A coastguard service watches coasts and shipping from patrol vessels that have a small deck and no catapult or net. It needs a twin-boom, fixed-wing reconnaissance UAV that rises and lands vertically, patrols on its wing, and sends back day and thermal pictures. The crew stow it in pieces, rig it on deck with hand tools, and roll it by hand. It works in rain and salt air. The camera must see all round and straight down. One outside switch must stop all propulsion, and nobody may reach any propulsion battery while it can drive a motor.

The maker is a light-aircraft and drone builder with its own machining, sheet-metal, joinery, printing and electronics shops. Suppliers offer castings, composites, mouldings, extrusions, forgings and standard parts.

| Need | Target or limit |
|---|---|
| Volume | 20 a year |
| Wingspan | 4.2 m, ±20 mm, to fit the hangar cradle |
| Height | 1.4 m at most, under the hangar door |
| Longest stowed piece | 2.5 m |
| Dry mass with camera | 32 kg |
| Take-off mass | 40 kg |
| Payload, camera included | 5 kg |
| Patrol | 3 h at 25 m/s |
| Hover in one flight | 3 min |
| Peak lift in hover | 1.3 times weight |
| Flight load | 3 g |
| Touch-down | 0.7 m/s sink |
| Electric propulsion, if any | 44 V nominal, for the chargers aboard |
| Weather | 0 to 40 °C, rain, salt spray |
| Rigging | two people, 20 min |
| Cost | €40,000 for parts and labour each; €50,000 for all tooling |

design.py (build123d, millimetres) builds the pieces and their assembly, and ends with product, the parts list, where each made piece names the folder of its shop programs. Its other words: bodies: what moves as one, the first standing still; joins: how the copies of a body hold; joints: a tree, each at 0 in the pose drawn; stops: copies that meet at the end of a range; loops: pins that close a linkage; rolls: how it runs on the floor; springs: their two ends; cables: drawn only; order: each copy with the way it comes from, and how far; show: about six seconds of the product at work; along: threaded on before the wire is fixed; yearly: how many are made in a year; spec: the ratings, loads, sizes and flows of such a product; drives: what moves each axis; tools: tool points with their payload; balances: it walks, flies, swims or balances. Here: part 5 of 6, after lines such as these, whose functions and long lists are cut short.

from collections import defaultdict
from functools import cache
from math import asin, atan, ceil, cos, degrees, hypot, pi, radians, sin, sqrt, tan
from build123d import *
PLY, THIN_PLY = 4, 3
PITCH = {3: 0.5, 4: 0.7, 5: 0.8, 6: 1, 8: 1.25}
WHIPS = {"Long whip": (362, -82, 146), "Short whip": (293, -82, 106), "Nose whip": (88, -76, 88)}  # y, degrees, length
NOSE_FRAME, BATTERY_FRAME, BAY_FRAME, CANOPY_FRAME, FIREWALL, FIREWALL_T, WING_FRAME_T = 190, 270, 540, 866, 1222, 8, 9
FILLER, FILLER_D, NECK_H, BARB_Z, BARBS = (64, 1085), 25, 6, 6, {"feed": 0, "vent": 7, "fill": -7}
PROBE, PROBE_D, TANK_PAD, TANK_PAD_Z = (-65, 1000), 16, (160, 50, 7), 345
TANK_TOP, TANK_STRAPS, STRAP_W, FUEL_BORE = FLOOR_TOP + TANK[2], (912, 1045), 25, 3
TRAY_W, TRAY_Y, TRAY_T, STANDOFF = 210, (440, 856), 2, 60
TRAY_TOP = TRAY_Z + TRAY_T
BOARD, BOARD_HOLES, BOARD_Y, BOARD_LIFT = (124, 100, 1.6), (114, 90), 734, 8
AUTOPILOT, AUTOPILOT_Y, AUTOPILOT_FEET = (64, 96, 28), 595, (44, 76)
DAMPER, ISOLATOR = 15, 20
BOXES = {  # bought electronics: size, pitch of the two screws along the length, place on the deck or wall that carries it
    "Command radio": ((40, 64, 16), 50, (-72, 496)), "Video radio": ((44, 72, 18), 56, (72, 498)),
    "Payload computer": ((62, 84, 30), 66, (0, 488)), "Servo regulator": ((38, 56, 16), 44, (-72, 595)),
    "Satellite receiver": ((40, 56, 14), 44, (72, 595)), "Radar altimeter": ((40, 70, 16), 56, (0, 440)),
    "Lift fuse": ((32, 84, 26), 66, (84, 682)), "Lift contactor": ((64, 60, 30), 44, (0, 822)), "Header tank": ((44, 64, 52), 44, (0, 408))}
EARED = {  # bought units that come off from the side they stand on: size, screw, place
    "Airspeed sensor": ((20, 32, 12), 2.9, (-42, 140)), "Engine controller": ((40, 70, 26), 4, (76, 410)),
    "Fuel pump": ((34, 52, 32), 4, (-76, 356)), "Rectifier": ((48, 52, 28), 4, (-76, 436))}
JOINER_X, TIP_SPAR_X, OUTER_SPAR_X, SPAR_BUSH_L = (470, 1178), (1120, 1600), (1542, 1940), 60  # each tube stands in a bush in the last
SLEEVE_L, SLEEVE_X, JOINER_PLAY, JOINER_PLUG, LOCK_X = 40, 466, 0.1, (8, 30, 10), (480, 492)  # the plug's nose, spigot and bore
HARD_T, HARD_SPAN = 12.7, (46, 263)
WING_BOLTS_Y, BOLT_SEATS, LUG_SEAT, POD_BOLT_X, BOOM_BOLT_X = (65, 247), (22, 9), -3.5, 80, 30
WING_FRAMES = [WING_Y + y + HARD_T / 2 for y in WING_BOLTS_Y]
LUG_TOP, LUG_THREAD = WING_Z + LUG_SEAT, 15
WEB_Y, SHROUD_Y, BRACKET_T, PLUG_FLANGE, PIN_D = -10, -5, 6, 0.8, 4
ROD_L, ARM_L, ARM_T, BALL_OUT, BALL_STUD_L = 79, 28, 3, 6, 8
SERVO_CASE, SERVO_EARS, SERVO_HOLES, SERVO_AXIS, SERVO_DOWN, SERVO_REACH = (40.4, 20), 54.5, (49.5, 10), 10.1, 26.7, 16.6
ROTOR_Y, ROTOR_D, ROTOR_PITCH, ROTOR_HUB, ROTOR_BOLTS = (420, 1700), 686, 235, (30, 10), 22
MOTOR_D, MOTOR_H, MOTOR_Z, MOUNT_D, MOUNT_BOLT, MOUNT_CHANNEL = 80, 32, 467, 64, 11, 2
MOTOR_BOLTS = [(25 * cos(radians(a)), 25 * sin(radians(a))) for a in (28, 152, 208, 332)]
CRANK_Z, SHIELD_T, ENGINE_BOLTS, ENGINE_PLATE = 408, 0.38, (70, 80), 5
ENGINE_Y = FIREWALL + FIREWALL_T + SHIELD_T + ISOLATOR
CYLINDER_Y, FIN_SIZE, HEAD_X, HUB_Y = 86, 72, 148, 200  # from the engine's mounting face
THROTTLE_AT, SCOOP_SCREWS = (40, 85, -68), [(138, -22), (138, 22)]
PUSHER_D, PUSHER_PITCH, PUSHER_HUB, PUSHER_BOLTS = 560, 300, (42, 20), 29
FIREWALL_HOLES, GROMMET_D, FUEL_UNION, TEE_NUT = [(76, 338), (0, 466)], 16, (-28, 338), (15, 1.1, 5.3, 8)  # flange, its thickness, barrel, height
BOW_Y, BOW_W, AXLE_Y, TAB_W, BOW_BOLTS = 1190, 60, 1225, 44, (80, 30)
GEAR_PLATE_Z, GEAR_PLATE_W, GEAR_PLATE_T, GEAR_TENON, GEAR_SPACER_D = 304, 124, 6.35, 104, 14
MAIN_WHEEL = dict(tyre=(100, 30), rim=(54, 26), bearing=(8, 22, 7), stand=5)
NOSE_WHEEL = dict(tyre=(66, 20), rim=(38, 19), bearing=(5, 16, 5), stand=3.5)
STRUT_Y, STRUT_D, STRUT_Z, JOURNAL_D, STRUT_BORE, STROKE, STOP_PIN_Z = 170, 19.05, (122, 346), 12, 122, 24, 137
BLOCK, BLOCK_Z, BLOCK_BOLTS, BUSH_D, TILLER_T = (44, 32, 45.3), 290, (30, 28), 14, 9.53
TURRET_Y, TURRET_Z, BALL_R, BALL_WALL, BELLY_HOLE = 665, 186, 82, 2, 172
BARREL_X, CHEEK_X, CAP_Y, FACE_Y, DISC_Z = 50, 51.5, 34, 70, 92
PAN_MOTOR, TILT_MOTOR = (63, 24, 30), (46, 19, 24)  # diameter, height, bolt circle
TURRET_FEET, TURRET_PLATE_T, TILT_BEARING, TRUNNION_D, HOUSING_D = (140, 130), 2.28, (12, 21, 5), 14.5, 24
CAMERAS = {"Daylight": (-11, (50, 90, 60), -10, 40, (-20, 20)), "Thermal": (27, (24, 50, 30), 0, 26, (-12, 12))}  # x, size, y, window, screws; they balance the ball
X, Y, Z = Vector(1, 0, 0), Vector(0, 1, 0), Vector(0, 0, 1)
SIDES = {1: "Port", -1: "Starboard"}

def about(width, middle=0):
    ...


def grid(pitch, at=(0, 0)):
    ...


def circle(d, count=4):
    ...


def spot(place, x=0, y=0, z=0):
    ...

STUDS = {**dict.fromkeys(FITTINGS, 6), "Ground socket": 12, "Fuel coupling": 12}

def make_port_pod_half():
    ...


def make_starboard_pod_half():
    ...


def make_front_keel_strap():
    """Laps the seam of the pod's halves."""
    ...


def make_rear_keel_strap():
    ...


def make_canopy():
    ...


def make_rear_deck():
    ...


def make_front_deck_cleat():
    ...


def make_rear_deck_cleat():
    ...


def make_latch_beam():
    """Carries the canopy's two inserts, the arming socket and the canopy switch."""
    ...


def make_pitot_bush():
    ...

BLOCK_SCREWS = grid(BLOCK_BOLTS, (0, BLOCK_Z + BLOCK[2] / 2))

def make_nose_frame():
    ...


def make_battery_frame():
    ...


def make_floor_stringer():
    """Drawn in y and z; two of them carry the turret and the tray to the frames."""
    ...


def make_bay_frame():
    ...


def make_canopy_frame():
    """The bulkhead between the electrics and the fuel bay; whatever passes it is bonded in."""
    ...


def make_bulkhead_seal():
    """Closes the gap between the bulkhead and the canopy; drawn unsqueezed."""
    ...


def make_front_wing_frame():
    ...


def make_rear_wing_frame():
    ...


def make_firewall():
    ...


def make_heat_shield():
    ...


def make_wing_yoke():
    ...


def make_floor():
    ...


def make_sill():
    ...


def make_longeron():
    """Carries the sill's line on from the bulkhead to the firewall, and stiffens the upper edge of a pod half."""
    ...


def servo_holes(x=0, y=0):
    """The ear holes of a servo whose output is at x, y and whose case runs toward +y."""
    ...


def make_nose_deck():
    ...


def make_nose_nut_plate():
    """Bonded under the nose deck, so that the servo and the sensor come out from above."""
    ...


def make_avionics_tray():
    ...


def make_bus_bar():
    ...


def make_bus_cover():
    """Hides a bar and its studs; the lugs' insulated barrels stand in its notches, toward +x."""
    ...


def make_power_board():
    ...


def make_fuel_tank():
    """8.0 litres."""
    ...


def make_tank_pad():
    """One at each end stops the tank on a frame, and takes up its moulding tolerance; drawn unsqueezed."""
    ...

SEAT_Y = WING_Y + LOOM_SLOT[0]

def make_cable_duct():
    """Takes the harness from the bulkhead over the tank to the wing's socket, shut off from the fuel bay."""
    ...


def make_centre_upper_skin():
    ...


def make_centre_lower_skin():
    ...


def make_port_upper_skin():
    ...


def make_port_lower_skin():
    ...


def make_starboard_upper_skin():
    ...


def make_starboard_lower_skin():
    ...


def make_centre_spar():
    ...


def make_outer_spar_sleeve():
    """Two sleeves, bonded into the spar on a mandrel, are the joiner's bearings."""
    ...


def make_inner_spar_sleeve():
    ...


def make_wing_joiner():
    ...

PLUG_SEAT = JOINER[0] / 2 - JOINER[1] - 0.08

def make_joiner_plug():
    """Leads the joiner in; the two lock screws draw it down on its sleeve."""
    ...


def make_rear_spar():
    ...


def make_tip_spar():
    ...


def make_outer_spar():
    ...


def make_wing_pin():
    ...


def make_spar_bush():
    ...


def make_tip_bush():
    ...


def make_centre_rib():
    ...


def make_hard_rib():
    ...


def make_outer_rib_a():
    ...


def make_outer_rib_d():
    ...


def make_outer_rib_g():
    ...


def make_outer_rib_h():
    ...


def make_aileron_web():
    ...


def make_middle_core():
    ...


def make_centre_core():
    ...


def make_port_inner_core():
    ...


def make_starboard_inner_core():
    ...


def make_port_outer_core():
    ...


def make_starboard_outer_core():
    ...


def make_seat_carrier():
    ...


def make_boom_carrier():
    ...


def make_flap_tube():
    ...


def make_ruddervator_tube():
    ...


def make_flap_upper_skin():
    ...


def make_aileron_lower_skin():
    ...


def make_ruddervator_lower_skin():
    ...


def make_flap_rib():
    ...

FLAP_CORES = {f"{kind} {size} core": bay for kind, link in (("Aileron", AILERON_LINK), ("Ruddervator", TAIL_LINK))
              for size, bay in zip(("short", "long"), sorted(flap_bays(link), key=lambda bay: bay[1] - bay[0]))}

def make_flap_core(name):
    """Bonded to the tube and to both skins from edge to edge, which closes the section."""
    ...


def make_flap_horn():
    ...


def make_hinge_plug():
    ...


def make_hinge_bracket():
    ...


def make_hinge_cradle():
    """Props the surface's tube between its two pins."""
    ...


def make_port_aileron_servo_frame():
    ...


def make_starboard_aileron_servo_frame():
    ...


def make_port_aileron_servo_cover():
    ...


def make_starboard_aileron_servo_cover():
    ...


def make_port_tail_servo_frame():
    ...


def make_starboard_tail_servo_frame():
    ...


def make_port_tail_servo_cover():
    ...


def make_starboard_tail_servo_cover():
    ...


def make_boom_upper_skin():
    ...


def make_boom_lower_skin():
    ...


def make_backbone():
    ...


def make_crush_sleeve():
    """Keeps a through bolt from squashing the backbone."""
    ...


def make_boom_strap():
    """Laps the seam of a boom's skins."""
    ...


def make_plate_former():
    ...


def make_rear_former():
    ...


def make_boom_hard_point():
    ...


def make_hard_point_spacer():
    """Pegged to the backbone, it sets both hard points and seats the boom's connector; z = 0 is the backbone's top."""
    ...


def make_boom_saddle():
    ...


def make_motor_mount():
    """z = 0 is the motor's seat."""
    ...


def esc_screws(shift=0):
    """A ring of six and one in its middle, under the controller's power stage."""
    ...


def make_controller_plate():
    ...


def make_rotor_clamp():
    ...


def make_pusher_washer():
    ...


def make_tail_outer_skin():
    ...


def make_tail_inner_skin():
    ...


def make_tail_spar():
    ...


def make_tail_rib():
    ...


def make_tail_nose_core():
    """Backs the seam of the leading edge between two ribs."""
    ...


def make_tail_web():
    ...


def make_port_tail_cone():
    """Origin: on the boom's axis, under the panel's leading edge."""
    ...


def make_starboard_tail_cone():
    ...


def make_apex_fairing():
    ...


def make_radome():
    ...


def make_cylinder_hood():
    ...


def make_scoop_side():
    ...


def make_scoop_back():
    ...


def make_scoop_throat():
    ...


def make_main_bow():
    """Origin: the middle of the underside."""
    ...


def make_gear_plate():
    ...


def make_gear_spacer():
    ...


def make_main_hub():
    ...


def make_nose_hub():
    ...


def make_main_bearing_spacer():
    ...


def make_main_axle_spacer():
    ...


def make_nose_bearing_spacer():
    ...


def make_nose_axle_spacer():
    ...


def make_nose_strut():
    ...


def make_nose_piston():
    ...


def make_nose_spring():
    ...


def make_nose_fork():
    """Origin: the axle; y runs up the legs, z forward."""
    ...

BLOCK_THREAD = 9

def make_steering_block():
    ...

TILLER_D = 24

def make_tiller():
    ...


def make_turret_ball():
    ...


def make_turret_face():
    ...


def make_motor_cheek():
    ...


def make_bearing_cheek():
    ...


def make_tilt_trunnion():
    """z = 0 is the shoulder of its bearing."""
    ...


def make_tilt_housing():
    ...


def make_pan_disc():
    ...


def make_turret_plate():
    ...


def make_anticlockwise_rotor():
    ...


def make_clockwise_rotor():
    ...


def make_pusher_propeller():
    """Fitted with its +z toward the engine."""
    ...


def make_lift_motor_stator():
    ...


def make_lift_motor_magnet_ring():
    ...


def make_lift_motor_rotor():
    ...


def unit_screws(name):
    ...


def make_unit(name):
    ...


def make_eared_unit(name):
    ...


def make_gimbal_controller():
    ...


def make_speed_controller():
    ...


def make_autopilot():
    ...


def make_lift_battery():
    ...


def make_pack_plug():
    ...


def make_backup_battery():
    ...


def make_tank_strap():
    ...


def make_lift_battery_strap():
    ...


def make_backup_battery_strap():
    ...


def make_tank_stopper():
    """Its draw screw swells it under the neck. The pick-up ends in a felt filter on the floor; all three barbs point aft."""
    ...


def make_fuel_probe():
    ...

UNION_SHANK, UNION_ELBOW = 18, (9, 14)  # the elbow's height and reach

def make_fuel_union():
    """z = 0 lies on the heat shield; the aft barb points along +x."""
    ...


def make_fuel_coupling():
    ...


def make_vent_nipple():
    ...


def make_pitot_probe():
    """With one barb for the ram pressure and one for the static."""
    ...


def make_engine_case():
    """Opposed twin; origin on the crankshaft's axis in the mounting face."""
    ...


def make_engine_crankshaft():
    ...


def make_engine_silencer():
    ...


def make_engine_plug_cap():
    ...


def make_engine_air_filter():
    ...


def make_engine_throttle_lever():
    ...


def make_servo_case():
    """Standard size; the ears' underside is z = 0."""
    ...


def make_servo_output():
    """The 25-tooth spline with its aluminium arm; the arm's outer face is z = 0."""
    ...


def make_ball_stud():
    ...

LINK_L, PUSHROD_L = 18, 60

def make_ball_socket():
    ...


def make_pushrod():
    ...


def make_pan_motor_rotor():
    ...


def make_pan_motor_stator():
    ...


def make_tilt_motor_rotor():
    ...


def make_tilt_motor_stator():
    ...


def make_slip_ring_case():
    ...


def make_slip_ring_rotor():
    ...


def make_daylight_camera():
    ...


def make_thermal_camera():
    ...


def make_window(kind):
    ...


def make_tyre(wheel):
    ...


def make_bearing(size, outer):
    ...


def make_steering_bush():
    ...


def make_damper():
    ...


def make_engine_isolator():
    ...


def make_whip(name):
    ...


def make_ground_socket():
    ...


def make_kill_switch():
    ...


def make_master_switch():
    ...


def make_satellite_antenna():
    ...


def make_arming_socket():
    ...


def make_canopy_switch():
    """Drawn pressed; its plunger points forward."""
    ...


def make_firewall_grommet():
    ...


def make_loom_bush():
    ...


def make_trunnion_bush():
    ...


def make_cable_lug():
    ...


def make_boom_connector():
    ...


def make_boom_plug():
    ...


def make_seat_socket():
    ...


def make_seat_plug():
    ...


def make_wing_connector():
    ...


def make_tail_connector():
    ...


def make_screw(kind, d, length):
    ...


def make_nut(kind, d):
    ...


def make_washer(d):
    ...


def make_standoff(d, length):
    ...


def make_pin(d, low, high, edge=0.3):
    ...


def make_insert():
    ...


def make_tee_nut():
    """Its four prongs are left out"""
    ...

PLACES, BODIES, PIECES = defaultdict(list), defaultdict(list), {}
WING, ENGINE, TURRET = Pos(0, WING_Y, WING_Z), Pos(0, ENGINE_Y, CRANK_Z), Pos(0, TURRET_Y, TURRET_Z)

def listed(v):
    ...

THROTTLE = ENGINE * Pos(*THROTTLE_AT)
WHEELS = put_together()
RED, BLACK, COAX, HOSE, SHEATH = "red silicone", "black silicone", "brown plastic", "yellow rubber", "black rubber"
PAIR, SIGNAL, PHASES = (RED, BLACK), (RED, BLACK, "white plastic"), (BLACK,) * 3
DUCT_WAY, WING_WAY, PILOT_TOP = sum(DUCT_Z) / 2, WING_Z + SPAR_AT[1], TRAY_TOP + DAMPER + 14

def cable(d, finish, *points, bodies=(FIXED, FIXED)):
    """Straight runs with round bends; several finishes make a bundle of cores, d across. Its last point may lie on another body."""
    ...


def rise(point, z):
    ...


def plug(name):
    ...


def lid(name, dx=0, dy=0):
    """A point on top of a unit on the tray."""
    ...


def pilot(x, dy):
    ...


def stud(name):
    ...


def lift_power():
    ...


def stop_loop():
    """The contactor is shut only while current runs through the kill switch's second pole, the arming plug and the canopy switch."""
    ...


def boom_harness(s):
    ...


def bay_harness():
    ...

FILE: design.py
def engine_harness():
    """Sparks stay behind the firewall and above the crankshaft, and petrol comes through a union of its own below it. Leads through the fuel bay are sheathed."""
    face, (x, z), top, cap = FIREWALL + FIREWALL_T + SHIELD_T, FIREWALL_HOLES[0], FIREWALL_HOLES[1][1], ENGINE_Y + CYLINDER_Y - 11
    aft = lambda name, at, run: [(at[0], face + EARED[name][0][2] + dy, at[1]) for dy in (0, run)]
    ducted = lambda start, lane: [*rise(start, DUCT_WAY), (lane, 800, DUCT_WAY), (lane, WING_FRAMES[1] + 14, DUCT_WAY)]
    cable(4.5, PHASES, *rise((0, ENGINE_Y + HUB_Y - 54, CRANK_Z + 39), top + 10), (0, face + 75, top + 10), (-45, face + 58, top + 10), *aft("Rectifier", (-88, 456), 24)[::-1])
    cable(4, SHEATH, *ducted(plug("generator"), -10), (-2.5, FIREWALL - 30, top), (-2.5, face + 44, top), *aft("Rectifier", (-64, 456), 14)[::-1])
    cable(3, SHEATH, *ducted(pilot(-3, 30), 0), (2.5, FIREWALL - 30, top), (2.5, face + 11, top), (-10, face + 11, 356), spot(THROTTLE, -62, -73, 0),
          spot(THROTTLE, -SERVO_REACH - SERVO_DOWN, -73, 0))
    for start, lane, dx in ((plug("ignition"), 10, 2.5), (pilot(12, 30), 5, -2.5)):  # the controller's supply, and its revolutions and temperatures
        cable(3, SHEATH, *ducted(start, lane), (x + dx + 10, FIREWALL - 50, DUCT_WAY - 40), (x + dx, FIREWALL - 30, z), *rise((x + dx, face + 18, 375), z)[::-1])
    cable(3, SHEATH, *ducted(pilot(-10, 30), -5)[:-1], (-5, SEAT_Y + 45, DUCT_WAY), (PROBE[0], SEAT_Y + 45, DUCT_WAY), (PROBE[0], PROBE[1] + 12, DUCT_WAY))
    cable(3, PAIR, (x - 20, face + 16, 392), (-x, face + 16, 392), (-x, face + 16, 382))  # to the pump
    cable(3, SIGNAL, *aft("Engine controller", (x - 10, CRANK_Z), 19), (26, face + 45, CRANK_Z))  # crank sensor
    for s, run in ((1, aft("Engine controller", (x + 10, 436), 26)), (-1, [*aft("Engine controller", (x - 10, 440), 28), (-120, face + 54, 440)])):
        cable(4, BLACK, *run, (s * (HEAD_X + 20), cap - 38, CRANK_Z), (s * (HEAD_X + 20), cap, CRANK_Z))
    barb = lambda name, y: [(FILLER[0] + BARBS[name], at, TANK_TOP + NECK_H + BARB_Z) for at in (FILLER[1] + 22, y)]
    header, (ux, uz), elbow = FIREWALL - BOXES["Header tank"][0][2], FUEL_UNION, face + UNION_ELBOW[0]
    cable(5, HOSE, *barb("fill", 1180), (80, 1180, 410), *stud("Fuel coupling"))
    cable(5, HOSE, *barb("vent", 1150), (92, 1150, 400), (92, 1150, 335), *stud("Vent nipple"))
    cable(5, HOSE, *barb("feed", 1152), (FILLER[0] - 10, 1152, 425), (0, 1150, 425), (0, header, 425))
    cable(5, HOSE, (0, header, 385), (0, 1150, 385), (ux, 1150, uz), (ux, face - UNION_SHANK - 8, uz))
    cable(5, HOSE, (ux - UNION_ELBOW[1], elbow, uz), (EARED["Fuel pump"][2][0] + EARED["Fuel pump"][0][0] / 2, elbow, uz))
    cable(5, HOSE, *aft("Fuel pump", (-70, 368), 18), (-42, ENGINE_Y + 50, 356), (-42, ENGINE_Y + 85, 356), (-17, ENGINE_Y + 85, 356))


def turret_harness():
    yoke, ball, back, z = "turret yoke", "turret ball", lid("Payload computer", 0, 42)[1], TRAY_TOP + 8
    on = lambda *points: [spot(TURRET, *p) for p in points]
    cable(4, SIGNAL, (0, back, z), *rise((0, TURRET_Y - 5, TURRET_Z + DISC_Z + PLY + PAN_MOTOR[1] + 10), z)[::-1])
    cable(3, SIGNAL, (9, back, z), (9, TURRET_Y - 9, z), (9, TURRET_Y - 9, 334), (9, 610, 334), (9, 610, 300), (9, TURRET_Y - 30, 300))
    cable(3, SIGNAL, *on((4, 0, 87.5), (64, 0, 87.5), (64, 0, TILT_MOTOR[0] / 2)), bodies=(yoke, yoke))
    cable(3, SIGNAL, *on((-4, 0, 87.5), (-71, 0, 87.5), (-71, 0, 0), (-BARREL_X + 2, 0, 0)), bodies=(yoke, ball))
    cable(3, SIGNAL, *on((-BARREL_X + 2, 0, 0), (-38.5, 0, 0), (-38.5, 0, 46), (27, 0, 46), (27, 0, 25)), bodies=(ball, ball))
    cable(3, SIGNAL, *on((-5, 10, 30), (-5, 10, 41), (27, 10, 41), (27, 10, 25)), bodies=(ball, ball))
    cable(3, SIGNAL, *on((27, -15, 20), (27, -40, 20), (27, -40, 0), (27, -25, 0)), bodies=(ball, ball))


lift_power()
stop_loop()
boom_harness(1)
boom_harness(-1)
bay_harness()
engine_harness()
turret_harness()

# ---------------------------------------------------------------- materials, finishes and what is bought
GREY, ALLOY, PALE = "#b7c2cc paint", "aluminium 6061-T6", "#d9dcdc paint"


def both(*names):
    return [f"{side} {name}" for name in names for side in SIDES.values()]


def thread(d, start, way, length, male=False, pitch=None):
    return {"male": male, "d": d, "pitch": pitch or PITCH[d], "from": listed(start), "to": listed(Vector(start) + way * length)}


def tapped(d, points, z, way, length):
    return [thread(d, (x, y, z), way, length) for x, y in points]


MADE = [
    ("PC-ABS", GREY, [*both("pod half", "upper skin", "lower skin"), "Canopy", "Rear deck", "Centre upper skin", "Centre lower skin", "Boom upper skin",
                      "Boom lower skin", "Tail outer skin", "Tail inner skin", "Flap upper skin", "Aileron lower skin", "Ruddervator lower skin"]),
    ("PC-ABS", "grey plastic", ["Front keel strap", "Rear keel strap", "Boom strap"]),
    ("PA12", GREY, [*both("tail cone", "aileron servo cover", "tail servo cover"), "Apex fairing", "Radome", "Boom saddle", "Nose inlet", "Hinge bracket"]),
    ("aluminium 5052-H32", "#8f979d paint", ["Cylinder hood", "Scoop side", "Scoop back", "Scoop throat"]),
    ("PA12", PALE, ["Turret ball", "Turret face", "Motor cheek", "Bearing cheek"]),
    ("PA12", "black plastic", [*both("aileron servo frame", "tail servo frame"), "Vent trough", "Canopy bow", "Latch beam", "Plate former",
                               "Hinge cradle", "Front deck cleat", "Rear deck cleat", "Cable duct", "Seat carrier", "Boom carrier", "Hard point spacer", "Nose nut plate", "Bus cover"]),
    ("plywood", "birch", ["Floor", "Floor stringer", "Sill", "Longeron", "Nose deck", "Nose frame", "Battery frame", "Bay frame", "Canopy frame", "Front wing frame", "Rear wing frame",
                          "Firewall", "Centre rib", *("Outer rib " + k for k in "ADG"), "Canopy rail", "Aileron web", "Flap rib", "Rear former", "Tail rib", "Tail web"]),
    ("plywood", GREY, ["Outer rib H"]),
    ("phenolic laminate", "dark brown plastic", ["Avionics tray", "Canopy hook", "Hinge plug", "Pan disc"]),
    ("aluminium 7075-T6", "aluminium", ["Centre spar", "Rear spar", "Wing joiner", "Tip spar", "Outer spar", "Wing pin", "Tail spar", "Nose strut", "Nose fork"]),
    ("aluminium 7075-T6", "#26282b paint", ["Main bow"]),
    (ALLOY, "aluminium", ["Wing yoke", "Hard rib", "Spar bush", "Backbone", "Boom hard point", "Motor mount", "Rotor clamp", "Pusher washer",
                          "Gear plate", "Gear spacer", "Main hub", "Nose hub", "Main bearing spacer", "Main axle spacer", "Nose bearing spacer", "Nose axle spacer",
                          "Steering block", "Tiller", "Turret plate", "Crush sleeve", "Tilt trunnion", "Tilt housing",
                          "Tip bush", "Inner spar sleeve", "Outer spar sleeve", "Joiner plug"]),
    (ALLOY, GREY, ["Pitot bush", "Flap tube", "Ruddervator tube"]),
    (ALLOY, "#26282b paint", ["Flap horn"]),
    (ALLOY, "#78818a paint", ["Controller plate"]),
    ("stainless steel 304", "stainless steel", ["Heat shield", "Nose piston"]),
    ("spring steel", "steel", ["Nose spring"]),
    ("HDPE", "white plastic", ["Fuel tank"]),
    ("copper", "copper", ["Bus bar"]),
    ("foam", "black foam", ["Inlet filter", "Canopy gasket", "Bulkhead seal", "Tank pad"]),
    ("foam", "white foam", [*both("inner core", "outer core"), "Middle core", "Centre core", "Tail nose core", *FLAP_CORES]),
    ("FR4", "green", ["Power board"])]
PIECES.update({name: {"folder": name.lower().replace(" ", "_"), "material": material, "finish": finish} for material, finish, names in MADE for name in names})

THREADS = {
    "Wing yoke": [thread(6, (x, LUG_TOP, HARD_T / 2), -Y, LUG_THREAD) for x in about(2 * POD_BOLT_X)],
    "Boom hard point": [thread(6, (x, LUG_TOP, HARD_T / 2), -Y, LUG_THREAD) for x in about(2 * BOOM_BOLT_X)],
    "Gear plate": tapped(6, grid(BOW_BOLTS, (0, BOW_Y)), 0, Z, GEAR_PLATE_T),
    "Joiner plug": [thread(4, (0, -PLUG_SEAT, x - JOINER_X[0]), Y, PLUG_SEAT - JOINER_PLUG[2] / 2) for x in LOCK_X],
    "Steering block": [thread(4, (x, NOSE_FRAME - STRUT_Y, z - BLOCK_Z), -Y, BLOCK_THREAD) for x, z in BLOCK_SCREWS],
    "Tiller": [thread(3, (ARM_L, 0, TILLER_T), -Z, TILLER_T), thread(4, (0, -TILLER_D / 2, TILLER_T / 2), Y, (TILLER_D - JOURNAL_D) / 2)],
    "Lift motor stator": tapped(4, MOTOR_BOLTS, 0, Z, 6),
    "Lift motor rotor": tapped(3, circle(ROTOR_BOLTS), MOTOR_H, -Z, 6.5),
    "Speed controller": tapped(3, esc_screws(), 0, Z, 6),
    "Fuel union": [thread(6, (0, 0, 0), -Z, UNION_SHANK, True)],
    "Tee nut": [thread(4, (0, 0, TEE_NUT[1]), -Z, TEE_NUT[3])],
    "Autopilot": tapped(4, grid(AUTOPILOT_FEET), 0, Z, 11),
    "Engine case": tapped(4, [(s * x, CYLINDER_Y + y) for s in SIDES for x, y in SCOOP_SCREWS], FIN_SIZE / 2, -Z, 9)
    + [thread(4, (THROTTLE_AT[0] - SERVO_REACH, y, z), -X, 6) for z, y in servo_holes(THROTTLE_AT[2], THROTTLE_AT[1] - ROD_L)],
    "Engine crankshaft": tapped(5, circle(PUSHER_BOLTS), HUB_Y, -Z, 14),
    "Engine isolator": [thread(6, (0, 0, 0), -Z, 18, True), thread(6, (0, 0, ISOLATOR), Z, 18, True)],
    "Damper": [thread(4, (0, 0, 0), -Z, 10, True), thread(4, (0, 0, DAMPER), Z, 10, True)],
    "Tray standoff": [thread(4, (0, 0, 0), Z, 10), thread(4, (0, 0, STANDOFF), -Z, 10)],
    "Board standoff": [thread(3, (0, 0, 0), Z, 4), thread(3, (0, 0, BOARD_LIFT), -Z, 4)],
    "Ball stud": [thread(3, (0, 0, 0), -Z, BALL_STUD_L, True)],
    "Ball socket": [thread(3, (LINK_L, 0, 0.5), -X, 10)],
    **dict.fromkeys(("Servo output", "Engine throttle lever"), tapped(3, [(-ARM_L, 0)], 0, -Z, ARM_T)),
    **{name: tapped(3, unit_screws(name), 0, Z, 8) for name in BOXES},
    **{name: [thread(d, (0, 0, 0), -Z, 10, True, 1)] for name, d in STUDS.items()},
    **{kind + " camera": tapped(3, [(0, y) for y in ys], -size[2] / 2, Z, 6) for kind, (_, size, _, _, ys) in CAMERAS.items()},
    **{f"{name} motor {half}": tapped(3, circle(size[2]), z, way, 6) for name, size in (("Pan", PAN_MOTOR), ("Tilt", TILT_MOTOR))
       for half, z, way in (("rotor", 0, Z), ("stator", size[1], -Z))}}

BLACK_ALLOY, BRIGHT, PLASTIC = ("aluminium", "black anodised aluminium"), ("aluminium", "aluminium"), ("PA6", "black plastic")
BOUGHT = {  # what is ordered: its parts, each with material, finish and grams
    "brushless outrunner motor 80 x 32, 160 rpm/V, 44 V, 3.5 kW peak": {
        "Lift motor stator": (*BRIGHT, 290), "Lift motor rotor": (*BRIGHT, 95), "Lift motor magnet ring": ("steel", "blackened steel", 115)},
    "brushless speed controller 12S, 100 A, 120 A peak, opto input": {"Speed controller": (*BLACK_ALLOY, 110)},
    "carbon propeller 27 x 9.2, anticlockwise": {"Anticlockwise rotor": ("carbon fibre", "#17181b paint", 85)},
    "carbon propeller 27 x 9.2, clockwise": {"Clockwise rotor": ("carbon fibre", "#17181b paint", 85)},
    "carbon pusher propeller 22 x 12": {"Pusher propeller": ("carbon fibre", "#17181b paint", 130)},
    "two-stroke opposed twin petrol engine 70 cm3, 4 kW, with 250 W generator": {
        "Engine case": ("aluminium", "#4a4d50 paint", 1900), "Engine crankshaft": ("steel", "steel", 800), "Engine silencer": (*BRIGHT, 150),
        "Engine plug cap": ("silicone", "black rubber", 25), "Engine air filter": ("foam", "black foam", 40), "Engine throttle lever": (*BRIGHT, 6)},
    "digital servo, standard size, 7.4 V, 3.2 N m, with 28 mm aluminium arm": {"Servo case": (*PLASTIC, 61), "Servo output": (*BRIGHT, 4)},
    "ball link M3 with ball stud": {"Ball stud": ("steel", "steel", 1.3), "Ball socket": (*PLASTIC, 0.7)},
    "gimbal motor 63 x 24, 12 V, hollow shaft, with encoder and driver": {"Pan motor stator": (*BLACK_ALLOY, 110), "Pan motor rotor": (*BLACK_ALLOY, 80)},
    "gimbal motor 46 x 19, 12 V, hollow shaft, with encoder and driver": {"Tilt motor stator": (*BLACK_ALLOY, 50), "Tilt motor rotor": (*BLACK_ALLOY, 35)},
    "capsule slip ring 12.5 mm, 12 ways, 2 A": {"Slip ring case": (*PLASTIC, 8), "Slip ring rotor": (*PLASTIC, 4)},
    "zoom camera block 30x, 12 V 4 W": {"Daylight camera": (*BLACK_ALLOY, 260)},
    "thermal camera core 640 x 512, 12 V 1.5 W": {"Thermal camera": (*BLACK_ALLOY, 70)},
    "glass window 40 x 2": {"Daylight window": ("glass", "clear", 6)},
    "germanium window 26 x 2": {"Thermal window": ("germanium", "dark grey", 6)},
    "lithium polymer battery 6S 22.2 V 12 Ah, in a hard case with socket, protection and thermistor": {"Lift battery": ("lithium polymer", "black plastic", 1600)},
    "lithium polymer battery 6S 22.2 V 1.5 Ah, with protection and thermistor": {"Backup battery": ("lithium polymer", "blue plastic", 250)},
    "autopilot with inertial sensors and barometer, 5 V 3 W": {"Autopilot": (*BLACK_ALLOY, 110)},
    "command radio modem, 12 V 5 W": {"Command radio": (*BRIGHT, 55)},
    "video radio, 12 V 8 W": {"Video radio": (*BLACK_ALLOY, 90)},
    "payload computer, 24 V 12 W, with a 12 V 4 A output": {"Payload computer": (*BLACK_ALLOY, 170)},
    "servo regulator 24 V to 7.4 V, 25 A peak": {"Servo regulator": (*BLACK_ALLOY, 50)},
    "satellite receiver with built-in second antenna, 5 V 1 W": {"Satellite receiver": (*PLASTIC, 35)},
    "radar altimeter, 5 V 2 W": {"Radar altimeter": (*PLASTIC, 60)},
    "airspeed sensor, 5 V 0.1 W": {"Airspeed sensor": (*PLASTIC, 10)},
    "sealed engine controller with twin ignition and data output, 24 V 20 W": {"Engine controller": (*BRIGHT, 140)},
    "fuel pump with filter, 12 V 8 W": {"Fuel pump": (*BLACK_ALLOY, 110)},
    "sealed, finned generator rectifier and regulator, 25 V 250 W": {"Rectifier": (*BLACK_ALLOY, 110)},
    "header tank with air trap, 0.12 litres": {"Header tank": ("HDPE", "white plastic", 40)},
    "capacitive fuel level probe 145 mm, in a nitrile bush for a 16 mm hole, 5 V, with its sheathed lead moulded in": {"Fuel probe": ("rubber NBR", "black rubber", 25)},
    "bulkhead elbow union M6 for 3 mm fuel hose": {"Fuel union": ("brass", "brass", 12)},
    "self-sealing panel fuel coupling M12": {"Fuel coupling": (*BRIGHT, 10)},
    "gimbal controller with gyroscopes, 12 V 1 W": {"Gimbal controller": (*BLACK_ALLOY, 12)},
    "tee nut M4 x 8, four prongs, steel": {"Tee nut": ("steel", "zinc steel", 2.2)},
    "helical satellite antenna 42 x 52": {"Satellite antenna": (*PLASTIC, 35)},
    "blade antenna 160 mm": {"Blade antenna": ("PA6", "#16508c paint", 30)},
    **{f"whip antenna {at[2]} mm": {name: (*PLASTIC, 12)} for name, at in WHIPS.items()},
    "LED beacon, 12 V 2 W": {"Beacon": ("PC", "#dfe3e6 plastic", 10)},
    "circular panel socket M12 with cap, 24 V 5 A": {"Ground socket": (*BLACK_ALLOY, 14)},
    "toggle switch, two poles, 28 V 5 A": {"Kill switch": ("brass", "blackened steel", 8)},
    "toggle switch, 28 V 20 A": {"Master switch": ("brass", "blackened steel", 8)},
    "bolt-down fuse 250 A 58 V, in its covered holder": {"Lift fuse": (*PLASTIC, 70)},
    "solid-state contactor 60 V 300 A, 500 A peak, with pre-charge, 24 V control, and outputs for current and voltage": {"Lift contactor": (*BLACK_ALLOY, 190)},
    "keyed pack plug, two 10 mm poles, 200 A, 400 A peak": {"Pack plug": ("PA6", "yellow plastic", 55)},
    "panel socket, two poles, 30 A": {"Arming socket": ("PA6", "yellow plastic", 12)},
    "loop plug, 30 A": {"Arming plug": ("PA6", "#d9b21a plastic", 10)},
    "sealed long-travel plunger switch with leads, normally open, 28 V 1 A": {"Canopy switch": (*PLASTIC, 3)},
    "rubber sleeve grommet for a 16 mm hole": {"Firewall grommet": ("rubber NBR", "black rubber", 1)},
    "rubber sleeve grommet for an 8 mm hole": {"Loom bush": ("rubber NBR", "black rubber", 0.4)},
    "rubber sleeve grommet for an 8 mm hole, 9 long": {"Trunnion bush": ("rubber NBR", "black rubber", 0.3)},
    "insulated flag cable lug M5, 10 to 16 mm2": {"Cable lug": ("copper", "tin", 7)},
    **{f"floating blind-mate {half}, 2 x 200 A, 9 signal ways and one coaxial": {name: (*PLASTIC, 30)} for half, name in (("socket", "Boom connector"), ("plug", "Boom plug"))},
    **{f"sealed floating blind-mate {half}, 4 x 200 A, 24 signal ways and one coaxial": {"Seat " + half: (*PLASTIC, 60)} for half in ("socket", "plug")},
    "keyed wing connector, 6 ways": {"Wing connector": (*PLASTIC, 8)},
    "keyed tail connector, 3 ways and one coaxial": {"Tail connector": (*PLASTIC, 2)},
    "pitot-static probe 7.9 x 149": {"Pitot probe": ("stainless steel 304", "stainless steel", 25)},
    "bulkhead hose nipple M6": {"Vent nipple": (*BRIGHT, 2)},
    "expanding nitrile tank stopper 25 mm with draw screw, felt pick-up, and barbs for feed, fill and vent": {"Tank stopper": ("rubber NBR", "black rubber", 45)},
    **{f"webbing strap 25 mm for the {name.lower()}": {name + " strap": ("fabric", "black fabric", 15)} for name in ("Tank", "Lift battery", "Backup battery")},
    "foam-filled rubber tyre 100 x 30": {"Main tyre": ("rubber", "black rubber", 95)},
    "foam-filled rubber tyre 66 x 20": {"Nose tyre": ("rubber", "black rubber", 28)},
    **{f"ball bearing {size}-2RS, sealed": {f"{kind} bearing inner ring": ("steel", "steel", inner), f"{kind} bearing outer ring": ("steel", "steel", outer)}
       for kind, size, inner, outer in (("Main", 608, 4, 8), ("Nose", 625, 1.5, 3.5))},
    "flanged plain bush 12 x 14 x 12, flange 20, plastic": {"Steering bush": ("POM", "grey plastic", 1)},
    "rubber buffer mount 20 x 20 M6, two studs 18 mm": {"Engine isolator": ("rubber and zinc steel", "black rubber", 20)},
    "rubber buffer mount 15 x 15 M4, two studs 10 mm": {"Damper": ("rubber and zinc steel", "black rubber", 8)},
    "hexagon standoff M4 x 60, female-female, 7 across flats, aluminium": {"Tray standoff": (*BRIGHT, 6.3)},
    "hexagon standoff M3 x 8, female-female, 5.5 across flats, brass": {"Board standoff": ("brass", "brass", 1.3)}}
PIECES.update({name: {"bought": unit, "material": material, "finish": finish, "grams": grams} for unit, parts in BOUGHT.items() for name, (material, finish, grams) in parts.items()})
PIECES.update({name: {"bought": size} for name, size in {
    "Pushrod": "ROD M3x60", "Hinge pin": "ISO2338 4x16", "Fork pin": "ISO2338 3x32", "Stop pin": "ISO2338 3x18", "Tiller screw": "ISO4026 M4x6", "Canopy insert": "INSERT M4x8",
    "Tilt bearing inner ring": "BEARING 6801", "Tilt bearing outer ring": "BEARING 6801"}.items()})
for name, threads in THREADS.items():
    PIECES[name]["threads"] = threads
PIECES["Button screw M4x30"]["finish"] = "brass"

if __name__ == "__main__":
    assembly = Compound(children=[
        PLACES["Floor"][0] * make_floor(),  # Floor-1
        PLACES["Nose frame"][0] * make_nose_frame(),  # Nose frame-1
        PLACES["Bay frame"][0] * make_bay_frame(),  # Bay frame-1
        *[place * make_floor_stringer() for place in PLACES["Floor stringer"]],  # Floor stringer
        PLACES["Canopy frame"][0] * make_canopy_frame(),  # Canopy frame-1
        PLACES["Front wing frame"][0] * make_front_wing_frame(),  # Front wing frame-1
        PLACES["Battery frame"][0] * make_battery_frame(),  # Battery frame-1
        *[place * make_tank_pad() for place in PLACES["Tank pad"]],  # Tank pad
        PLACES["Bulkhead seal"][0] * make_bulkhead_seal(),  # Bulkhead seal-1
        PLACES["Fuel tank"][0] * make_fuel_tank(),  # Fuel tank-1
        *[place * make_tank_strap() for place in PLACES["Tank strap"]],  # Tank strap
        PLACES["Cable duct"][0] * make_cable_duct(),  # Cable duct-1
        PLACES["Seat socket"][0] * make_seat_socket(),  # Seat socket-1
        PLACES["Tank stopper"][0] * make_tank_stopper(),  # Tank stopper-1
        PLACES["Fuel probe"][0] * make_fuel_probe(),  # Fuel probe-1
        PLACES["Rear wing frame"][0] * make_rear_wing_frame(),  # Rear wing frame-1
        *[place * make_wing_yoke() for place in PLACES["Wing yoke"]],  # Wing yoke
        *[place * make_screw("ISO4762", 5, 30) for place in PLACES["Socket screw M5x30"]],  # Socket screw M5x30
        *[place * make_washer(5) for place in PLACES["Washer M5"]],  # Washer M5
        *[place * make_nut("ISO10511", 5) for place in PLACES["Lock nut M5"]],  # Lock nut M5
        PLACES["Rear deck cleat"][0] * make_rear_deck_cleat(),  # Rear deck cleat-1
        PLACES["Gear plate"][0] * make_gear_plate(),  # Gear plate-1
        PLACES["Firewall"][0] * make_firewall(),  # Firewall-1
        *[place * make_tee_nut() for place in PLACES["Tee nut"]],  # Tee nut
        PLACES["Heat shield"][0] * make_heat_shield(),  # Heat shield-1
        *[place * make_firewall_grommet() for place in PLACES["Firewall grommet"]],  # Firewall grommet
        PLACES["Header tank"][0] * make_unit("Header tank"),  # Header tank-1
        *[place * make_screw("ISO4762", 3, 14) for place in PLACES["Socket screw M3x14"]],  # Socket screw M3x14
        PLACES["Engine controller"][0] * make_eared_unit("Engine controller"),  # Engine controller-1
        *[place * make_screw("ISO4762", 4, 12) for place in PLACES["Socket screw M4x12"]],  # Socket screw M4x12
        PLACES["Fuel pump"][0] * make_eared_unit("Fuel pump"),  # Fuel pump-1
        PLACES["Rectifier"][0] * make_eared_unit("Rectifier"),  # Rectifier-1
        PLACES["Fuel union"][0] * make_fuel_union(),  # Fuel union-1
        *[place * make_engine_isolator() for place in PLACES["Engine isolator"]],  # Engine isolator
        *[place * make_washer(6) for place in PLACES["Washer M6"]],  # Washer M6
        *[place * make_nut("ISO10511", 6) for place in PLACES["Lock nut M6"]],  # Lock nut M6
        PLACES["Front keel strap"][0] * make_front_keel_strap(),  # Front keel strap-1
        PLACES["Rear keel strap"][0] * make_rear_keel_strap(),  # Rear keel strap-1
        PLACES["Radar altimeter"][0] * make_unit("Radar altimeter"),  # Radar altimeter-1
        *[place * make_washer(3) for place in PLACES["Washer M3"]],  # Washer M3
        *[place * make_screw("ISO4762", 3, 10) for place in PLACES["Socket screw M3x10"]],  # Socket screw M3x10
        *[place * make_damper() for place in PLACES["Damper"]],  # Damper
        *[place * make_washer(4) for place in PLACES["Washer M4"]],  # Washer M4
        *[place * make_nut("ISO10511", 4) for place in PLACES["Lock nut M4"]],  # Lock nut M4
        *[place * make_standoff(4, STANDOFF) for place in PLACES["Tray standoff"]],  # Tray standoff
        PLACES["Latch beam"][0] * make_latch_beam(),  # Latch beam-1
        PLACES["Front deck cleat"][0] * make_front_deck_cleat(),  # Front deck cleat-1
        *[place * make_insert() for place in PLACES["Canopy insert"]],  # Canopy insert
        PLACES["Arming socket"][0] * make_arming_socket(),  # Arming socket-1
        PLACES["Canopy switch"][0] * make_canopy_switch(),  # Canopy switch-1
        PLACES["Steering block"][0] * make_steering_block(),  # Steering block-1
        *[place * make_steering_bush() for place in PLACES["Steering bush"]],  # Steering bush
        PLACES["Nose fork"][0] * make_nose_fork(),  # Nose fork-1
        PLACES["Nose piston"][0] * make_nose_piston(),  # Nose piston-1
        PLACES["Fork pin"][0] * make_pin(3, 0, 32),  # Fork pin-1
        PLACES["Nose spring"][0] * make_nose_spring(),  # Nose spring-1
        PLACES["Nose strut"][0] * make_nose_strut(),  # Nose strut-1
        PLACES["Stop pin"][0] * make_pin(3, 0, 18),  # Stop pin-1
        PLACES["Nose hub"][0] * make_nose_hub(),  # Nose hub-1
        *[place * make_bearing(NOSE_WHEEL["bearing"], True) for place in PLACES["Nose bearing outer ring"]],  # Nose bearing outer ring
        *[place * make_bearing(NOSE_WHEEL["bearing"], False) for place in PLACES["Nose bearing inner ring"]],  # Nose bearing inner ring
        PLACES["Nose bearing spacer"][0] * make_nose_bearing_spacer(),  # Nose bearing spacer-1
        PLACES["Nose tyre"][0] * make_tyre(NOSE_WHEEL),  # Nose tyre-1
        *[place * make_nose_axle_spacer() for place in PLACES["Nose axle spacer"]],  # Nose axle spacer
        PLACES["Button screw M5x40"][0] * make_screw("ISO7380", 5, 40),  # Button screw M5x40-1
        PLACES["Tiller"][0] * make_tiller(),  # Tiller-1
        PLACES["Tiller screw"][0] * make_pin(4, -6, 0),  # Tiller screw-1
        PLACES["Nose deck"][0] * make_nose_deck(),  # Nose deck-1
        PLACES["Nose nut plate"][0] * make_nose_nut_plate(),  # Nose nut plate-1
        PLACES["Airspeed sensor"][0] * make_eared_unit("Airspeed sensor"),  # Airspeed sensor-1
        *[place * make_screw("TAPPING", 2.9, 13) for place in PLACES["Tapping screw 2.9x13"]],  # Tapping screw 2.9x13
        *[place * make_servo_case() for place in PLACES["Servo case"]],  # Servo case
        *[place * make_servo_output() for place in PLACES["Servo output"]],  # Servo output
        *[place * make_screw("TAPPING", 3.5, 13) for place in PLACES["Tapping screw 3.5x13"]],  # Tapping screw 3.5x13
        *[place * make_pushrod() for place in PLACES["Pushrod"]],  # Pushrod
        *[place * make_nut("ISO4035", 3) for place in PLACES["Thin nut M3"]],  # Thin nut M3
        *[place * make_ball_stud() for place in PLACES["Ball stud"]],  # Ball stud
        *[place * make_ball_socket() for place in PLACES["Ball socket"]],  # Ball socket
        *[place * make_nut("ISO10511", 3) for place in PLACES["Lock nut M3"]],  # Lock nut M3
        PLACES["Sill"][0] * make_sill(),  # Sill-1
        *[place * make_longeron() for place in PLACES["Longeron"]],  # Longeron
        PLACES["Port pod half"][0] * make_port_pod_half(),  # Port pod half-1
        PLACES["Long whip"][0] * make_whip("Long whip"),  # Long whip-1
        PLACES["Short whip"][0] * make_whip("Short whip"),  # Short whip-1
        PLACES["Nose whip"][0] * make_whip("Nose whip"),  # Nose whip-1
        PLACES["Master switch"][0] * make_master_switch(),  # Master switch-1
        PLACES["Vent nipple"][0] * make_vent_nipple(),  # Vent nipple-1
        PLACES["Fuel coupling"][0] * make_fuel_coupling(),  # Fuel coupling-1
        *[place * make_nut("ISO4035", 12) for place in PLACES["Thin nut M12x1"]],  # Thin nut M12x1
        PLACES["Starboard pod half"][0] * make_starboard_pod_half(),  # Starboard pod half-1
        PLACES["Ground socket"][0] * make_ground_socket(),  # Ground socket-1
        PLACES["Kill switch"][0] * make_kill_switch(),  # Kill switch-1
        PLACES["Rear deck"][0] * make_rear_deck(),  # Rear deck-1
        *[place * make_screw("TAPPING", 2.9, 9.5) for place in PLACES["Tapping screw 2.9x9.5"]],  # Tapping screw 2.9x9.5
        PLACES["Pitot bush"][0] * make_pitot_bush(),  # Pitot bush-1
        PLACES["Pitot probe"][0] * make_pitot_probe(),  # Pitot probe-1
        *[place * make_gear_spacer() for place in PLACES["Gear spacer"]],  # Gear spacer
        PLACES["Main bow"][0] * make_main_bow(),  # Main bow-1
        *[place * make_screw("ISO4762", 6, 50) for place in PLACES["Socket screw M6x50"]],  # Socket screw M6x50
        *[place * make_main_axle_spacer() for place in PLACES["Main axle spacer"]],  # Main axle spacer
        *[place * make_main_hub() for place in PLACES["Main hub"]],  # Main hub
        *[place * make_bearing(MAIN_WHEEL["bearing"], True) for place in PLACES["Main bearing outer ring"]],  # Main bearing outer ring
        *[place * make_bearing(MAIN_WHEEL["bearing"], False) for place in PLACES["Main bearing inner ring"]],  # Main bearing inner ring
        *[place * make_main_bearing_spacer() for place in PLACES["Main bearing spacer"]],  # Main bearing spacer
        *[place * make_tyre(MAIN_WHEEL) for place in PLACES["Main tyre"]],  # Main tyre
        *[place * make_screw("ISO4762", 8, 50) for place in PLACES["Socket screw M8x50"]],  # Socket screw M8x50
        *[place * make_nut("ISO10511", 8) for place in PLACES["Lock nut M8"]],  # Lock nut M8
        PLACES["Engine case"][0] * make_engine_case(),  # Engine case-1
        PLACES["Engine crankshaft"][0] * make_engine_crankshaft(),  # Engine crankshaft-1
        PLACES["Engine throttle lever"][0] * make_engine_throttle_lever(),  # Engine throttle lever-1
        PLACES["Engine air filter"][0] * make_engine_air_filter(),  # Engine air filter-1
        *[place * make_engine_silencer() for place in PLACES["Engine silencer"]],  # Engine silencer
        *[place * make_engine_plug_cap() for place in PLACES["Engine plug cap"]],  # Engine plug cap
        *[place * make_screw("ISO4762", 4, 8) for place in PLACES["Socket screw M4x8"]],  # Socket screw M4x8
        *[place * make_cylinder_hood() for place in PLACES["Cylinder hood"]],  # Cylinder hood
        *[place * make_scoop_throat() for place in PLACES["Scoop throat"]],  # Scoop throat
        *[place * make_scoop_back() for place in PLACES["Scoop back"]],  # Scoop back
        *[place * make_scoop_side() for place in PLACES["Scoop side"]],  # Scoop side
        PLACES["Pusher propeller"][0] * make_pusher_propeller(),  # Pusher propeller-1
        PLACES["Pusher washer"][0] * make_pusher_washer(),  # Pusher washer-1
        PLACES["Turret ball"][0] * make_turret_ball(),  # Turret ball-1
        PLACES["Tilt motor stator"][0] * make_tilt_motor_stator(),  # Tilt motor stator-1
        PLACES["Tilt motor rotor"][0] * make_tilt_motor_rotor(),  # Tilt motor rotor-1
        *[place * make_screw("ISO4762", 3, 8) for place in PLACES["Socket screw M3x8"]],  # Socket screw M3x8
        PLACES["Turret face"][0] * make_turret_face(),  # Turret face-1
        PLACES["Daylight camera"][0] * make_daylight_camera(),  # Daylight camera-1
        PLACES["Daylight window"][0] * make_window("Daylight"),  # Daylight window-1
        PLACES["Thermal camera"][0] * make_thermal_camera(),  # Thermal camera-1
        PLACES["Thermal window"][0] * make_window("Thermal"),  # Thermal window-1
        PLACES["Gimbal controller"][0] * make_gimbal_controller(),  # Gimbal controller-1
        PLACES["Motor cheek"][0] * make_motor_cheek(),  # Motor cheek-1
        PLACES["Tilt trunnion"][0] * make_tilt_trunnion(),  # Tilt trunnion-1
        PLACES["Trunnion bush"][0] * make_trunnion_bush(),  # Trunnion bush-1

        PLACES["Tilt bearing outer ring"][0] * make_bearing(TILT_BEARING, True),  # Tilt bearing outer ring-1
        PLACES["Tilt bearing inner ring"][0] * make_bearing(TILT_BEARING, False),  # Tilt bearing inner ring-1
        PLACES["Tilt housing"][0] * make_tilt_housing(),  # Tilt housing-1
        PLACES["Bearing cheek"][0] * make_bearing_cheek(),  # Bearing cheek-1
        PLACES["Pan disc"][0] * make_pan_disc(),  # Pan disc-1
        PLACES["Pan motor stator"][0] * make_pan_motor_stator(),  # Pan motor stator-1
        PLACES["Pan motor rotor"][0] * make_pan_motor_rotor(),  # Pan motor rotor-1
        PLACES["Slip ring case"][0] * make_slip_ring_case(),  # Slip ring case-1
        PLACES["Slip ring rotor"][0] * make_slip_ring_rotor(),  # Slip ring rotor-1
        PLACES["Turret plate"][0] * make_turret_plate(),  # Turret plate-1
        *[place * make_screw("ISO4762", 3, 6) for place in PLACES["Socket screw M3x6"]],  # Socket screw M3x6
        PLACES["Avionics tray"][0] * make_avionics_tray(),  # Avionics tray-1
        PLACES["Command radio"][0] * make_unit("Command radio"),  # Command radio-1
        PLACES["Video radio"][0] * make_unit("Video radio"),  # Video radio-1
        PLACES["Payload computer"][0] * make_unit("Payload computer"),  # Payload computer-1
        PLACES["Servo regulator"][0] * make_unit("Servo regulator"),  # Servo regulator-1
        PLACES["Satellite receiver"][0] * make_unit("Satellite receiver"),  # Satellite receiver-1
        PLACES["Lift fuse"][0] * make_unit("Lift fuse"),  # Lift fuse-1
        PLACES["Lift contactor"][0] * make_unit("Lift contactor"),  # Lift contactor-1
        PLACES["Autopilot"][0] * make_autopilot(),  # Autopilot-1
        *[place * make_standoff(3, BOARD_LIFT) for place in PLACES["Board standoff"]],  # Board standoff
        *[place * make_screw("ISO4762", 3, 5) for place in PLACES["Socket screw M3x5"]],  # Socket screw M3x5
        PLACES["Power board"][0] * make_power_board(),  # Power board-1
        *[place * make_screw("ISO4762", 5, 25) for place in PLACES["Socket screw M5x25"]],  # Socket screw M5x25
        *[place * make_nut("ISO4032", 5) for place in PLACES["Nut M5"]],  # Nut M5
        *[place * make_bus_bar() for place in PLACES["Bus bar"]],  # Bus bar
        *[place * make_cable_lug() for place in PLACES["Cable lug"]],  # Cable lug
        *[place * make_bus_cover() for place in PLACES["Bus cover"]],  # Bus cover
        PLACES["Backup battery"][0] * make_backup_battery(),  # Backup battery-1
        PLACES["Backup battery strap"][0] * make_backup_battery_strap(),  # Backup battery strap-1
        PLACES["Centre spar"][0] * make_centre_spar(),  # Centre spar-1
        *[place * make_hard_rib() for place in PLACES["Hard rib"]],  # Hard rib
        PLACES["Seat carrier"][0] * make_seat_carrier(),  # Seat carrier-1
        PLACES["Seat plug"][0] * make_seat_plug(),  # Seat plug-1
        PLACES["Middle core"][0] * make_middle_core(),  # Middle core-1
        *[place * make_inner_spar_sleeve() for place in PLACES["Inner spar sleeve"]],  # Inner spar sleeve
        *[place * make_outer_spar_sleeve() for place in PLACES["Outer spar sleeve"]],  # Outer spar sleeve
        *[place * make_centre_core() for place in PLACES["Centre core"]],  # Centre core
        *[place * make_boom_carrier() for place in PLACES["Boom carrier"]],  # Boom carrier
        *[place * make_boom_plug() for place in PLACES["Boom plug"]],  # Boom plug
        *[place * make_centre_rib() for place in PLACES["Centre rib"]],  # Centre rib
        *[place * make_wing_connector() for place in PLACES["Wing connector"]],  # Wing connector
        PLACES["Rear spar"][0] * make_rear_spar(),  # Rear spar-1
        PLACES["Centre upper skin"][0] * make_centre_upper_skin(),  # Centre upper skin-1
        PLACES["Centre lower skin"][0] * make_centre_lower_skin(),  # Centre lower skin-1
        *[place * make_screw("ISO7380", 6, 35) for place in PLACES["Button screw M6x35"]],  # Button screw M6x35
        *[place * make_screw("ISO7380", 6, 25) for place in PLACES["Button screw M6x25"]],  # Button screw M6x25
        *[place * make_backbone() for place in PLACES["Backbone"]],  # Backbone
        *[place * make_plate_former() for place in PLACES["Plate former"]],  # Plate former
        *[place * make_boom_hard_point() for place in PLACES["Boom hard point"]],  # Boom hard point
        *[place * make_hard_point_spacer() for place in PLACES["Hard point spacer"]],  # Hard point spacer
        *[place * make_loom_bush() for place in PLACES["Loom bush"]],  # Loom bush
        *[place * make_rear_former() for place in PLACES["Rear former"]],  # Rear former
        *[place * make_tail_connector() for place in PLACES["Tail connector"]],  # Tail connector
        *[place * make_crush_sleeve() for place in PLACES["Crush sleeve"]],  # Crush sleeve
        *[place * make_boom_connector() for place in PLACES["Boom connector"]],  # Boom connector
        *[place * make_boom_strap() for place in PLACES["Boom strap"]],  # Boom strap
        *[place * make_motor_mount() for place in PLACES["Motor mount"]],  # Motor mount
        *[place * make_screw("ISO4762", 4, 45) for place in PLACES["Socket screw M4x45"]],  # Socket screw M4x45
        *[place * make_boom_upper_skin() for place in PLACES["Boom upper skin"]],  # Boom upper skin
        *[place * make_boom_lower_skin() for place in PLACES["Boom lower skin"]],  # Boom lower skin
        *[place * make_boom_saddle() for place in PLACES["Boom saddle"]],  # Boom saddle
        *[place * make_controller_plate() for place in PLACES["Controller plate"]],  # Controller plate
        *[place * make_speed_controller() for place in PLACES["Speed controller"]],  # Speed controller
        *[place * make_screw("ISO7380", 3, 6) for place in PLACES["Button screw M3x6"]],  # Button screw M3x6
        *[place * make_lift_motor_stator() for place in PLACES["Lift motor stator"]],  # Lift motor stator
        *[place * make_lift_motor_rotor() for place in PLACES["Lift motor rotor"]],  # Lift motor rotor
        *[place * make_lift_motor_magnet_ring() for place in PLACES["Lift motor magnet ring"]],  # Lift motor magnet ring
        *[place * make_screw("ISO4762", 4, 18) for place in PLACES["Socket screw M4x18"]],  # Socket screw M4x18
        *[place * make_clockwise_rotor() for place in PLACES["Clockwise rotor"]],  # Clockwise rotor
        *[place * make_rotor_clamp() for place in PLACES["Rotor clamp"]],  # Rotor clamp
        *[place * make_screw("ISO4762", 3, 18) for place in PLACES["Socket screw M3x18"]],  # Socket screw M3x18
        *[place * make_anticlockwise_rotor() for place in PLACES["Anticlockwise rotor"]],  # Anticlockwise rotor
        PLACES["Apex fairing"][0] * make_apex_fairing(),  # Apex fairing-1
        PLACES["Satellite antenna"][0] * make_satellite_antenna(),  # Satellite antenna-1
        PLACES["Radome"][0] * make_radome(),  # Radome-1
        *[place * make_tail_spar() for place in PLACES["Tail spar"]],  # Tail spar
        *[place * make_tail_rib() for place in PLACES["Tail rib"]],  # Tail rib
        *[place * make_tail_web() for place in PLACES["Tail web"]],  # Tail web
        *[place * make_tail_nose_core() for place in PLACES["Tail nose core"]],  # Tail nose core
        *[place * make_tail_outer_skin() for place in PLACES["Tail outer skin"]],  # Tail outer skin
        PLACES["Port tail servo frame"][0] * make_port_tail_servo_frame(),  # Port tail servo frame-1
        *[place * make_tail_inner_skin() for place in PLACES["Tail inner skin"]],  # Tail inner skin
        PLACES["Port tail servo cover"][0] * make_port_tail_servo_cover(),  # Port tail servo cover-1
        *[place * make_screw("TAPPING", 3.5, 9.5) for place in PLACES["Tapping screw 3.5x9.5"]],  # Tapping screw 3.5x9.5
        *[place * make_hinge_cradle() for place in PLACES["Hinge cradle"]],  # Hinge cradle
        *[place * make_ruddervator_tube() for place in PLACES["Ruddervator tube"]],  # Ruddervator tube
        *[place * make_flap_horn() for place in PLACES["Flap horn"]],  # Flap horn
        *[place * make_flap_core("Ruddervator short core") for place in PLACES["Ruddervator short core"]],  # Ruddervator short core
        *[place * make_flap_core("Ruddervator long core") for place in PLACES["Ruddervator long core"]],  # Ruddervator long core
        *[place * make_flap_rib() for place in PLACES["Flap rib"]],  # Flap rib
        *[place * make_flap_upper_skin() for place in PLACES["Flap upper skin"]],  # Flap upper skin
        *[place * make_ruddervator_lower_skin() for place in PLACES["Ruddervator lower skin"]],  # Ruddervator lower skin
        *[place * make_hinge_plug() for place in PLACES["Hinge plug"]],  # Hinge plug
        *[place * make_pin(PIN_D, 0, 16) for place in PLACES["Hinge pin"]],  # Hinge pin
        *[place * make_hinge_bracket() for place in PLACES["Hinge bracket"]],  # Hinge bracket
        PLACES["Port tail cone"][0] * make_port_tail_cone(),  # Port tail cone-1
        PLACES["Starboard tail servo frame"][0] * make_starboard_tail_servo_frame(),  # Starboard tail servo frame-1
        PLACES["Starboard tail servo cover"][0] * make_starboard_tail_servo_cover(),  # Starboard tail servo cover-1
        PLACES["Starboard tail cone"][0] * make_starboard_tail_cone(),  # Starboard tail cone-1
        *[place * make_wing_joiner() for place in PLACES["Wing joiner"]],  # Wing joiner
        *[place * make_joiner_plug() for place in PLACES["Joiner plug"]],  # Joiner plug
        *[place * make_outer_rib_a() for place in PLACES["Outer rib A"]],  # Outer rib A
        *[place * make_wing_pin() for place in PLACES["Wing pin"]],  # Wing pin
        *[place * make_spar_bush() for place in PLACES["Spar bush"]],  # Spar bush
        *[place * make_tip_spar() for place in PLACES["Tip spar"]],  # Tip spar
        PLACES["Port inner core"][0] * make_port_inner_core(),  # Port inner core-1
        *[place * make_outer_rib_d() for place in PLACES["Outer rib D"]],  # Outer rib D
        *[place * make_tip_bush() for place in PLACES["Tip bush"]],  # Tip bush
        *[place * make_outer_spar() for place in PLACES["Outer spar"]],  # Outer spar
        PLACES["Port outer core"][0] * make_port_outer_core(),  # Port outer core-1
        *[place * make_outer_rib_g() for place in PLACES["Outer rib G"]],  # Outer rib G
        PLACES["Port upper skin"][0] * make_port_upper_skin(),  # Port upper skin-1
        *[place * make_outer_rib_h() for place in PLACES["Outer rib H"]],  # Outer rib H
        *[place * make_aileron_web() for place in PLACES["Aileron web"]],  # Aileron web
        PLACES["Port aileron servo frame"][0] * make_port_aileron_servo_frame(),  # Port aileron servo frame-1
        PLACES["Port lower skin"][0] * make_port_lower_skin(),  # Port lower skin-1
        PLACES["Port aileron servo cover"][0] * make_port_aileron_servo_cover(),  # Port aileron servo cover-1
        *[place * make_flap_tube() for place in PLACES["Flap tube"]],  # Flap tube
        *[place * make_flap_core("Aileron short core") for place in PLACES["Aileron short core"]],  # Aileron short core
        *[place * make_flap_core("Aileron long core") for place in PLACES["Aileron long core"]],  # Aileron long core
        *[place * make_aileron_lower_skin() for place in PLACES["Aileron lower skin"]],  # Aileron lower skin
        PLACES["Starboard inner core"][0] * make_starboard_inner_core(),  # Starboard inner core-1
        PLACES["Starboard outer core"][0] * make_starboard_outer_core(),  # Starboard outer core-1
        PLACES["Starboard upper skin"][0] * make_starboard_upper_skin(),  # Starboard upper skin-1
        PLACES["Starboard aileron servo frame"][0] * make_starboard_aileron_servo_frame(),  # Starboard aileron servo frame-1
        PLACES["Starboard lower skin"][0] * make_starboard_lower_skin(),  # Starboard lower skin-1
        PLACES["Starboard aileron servo cover"][0] * make_starboard_aileron_servo_cover(),  # Starboard aileron servo cover-1
        *[place * make_lift_battery() for place in PLACES["Lift battery"]],  # Lift battery
        *[place * make_lift_battery_strap() for place in PLACES["Lift battery strap"]],  # Lift battery strap
        *[place * make_pack_plug() for place in PLACES["Pack plug"]],  # Pack plug
        PLACES["Canopy"][0] * make_canopy(),  # Canopy-1
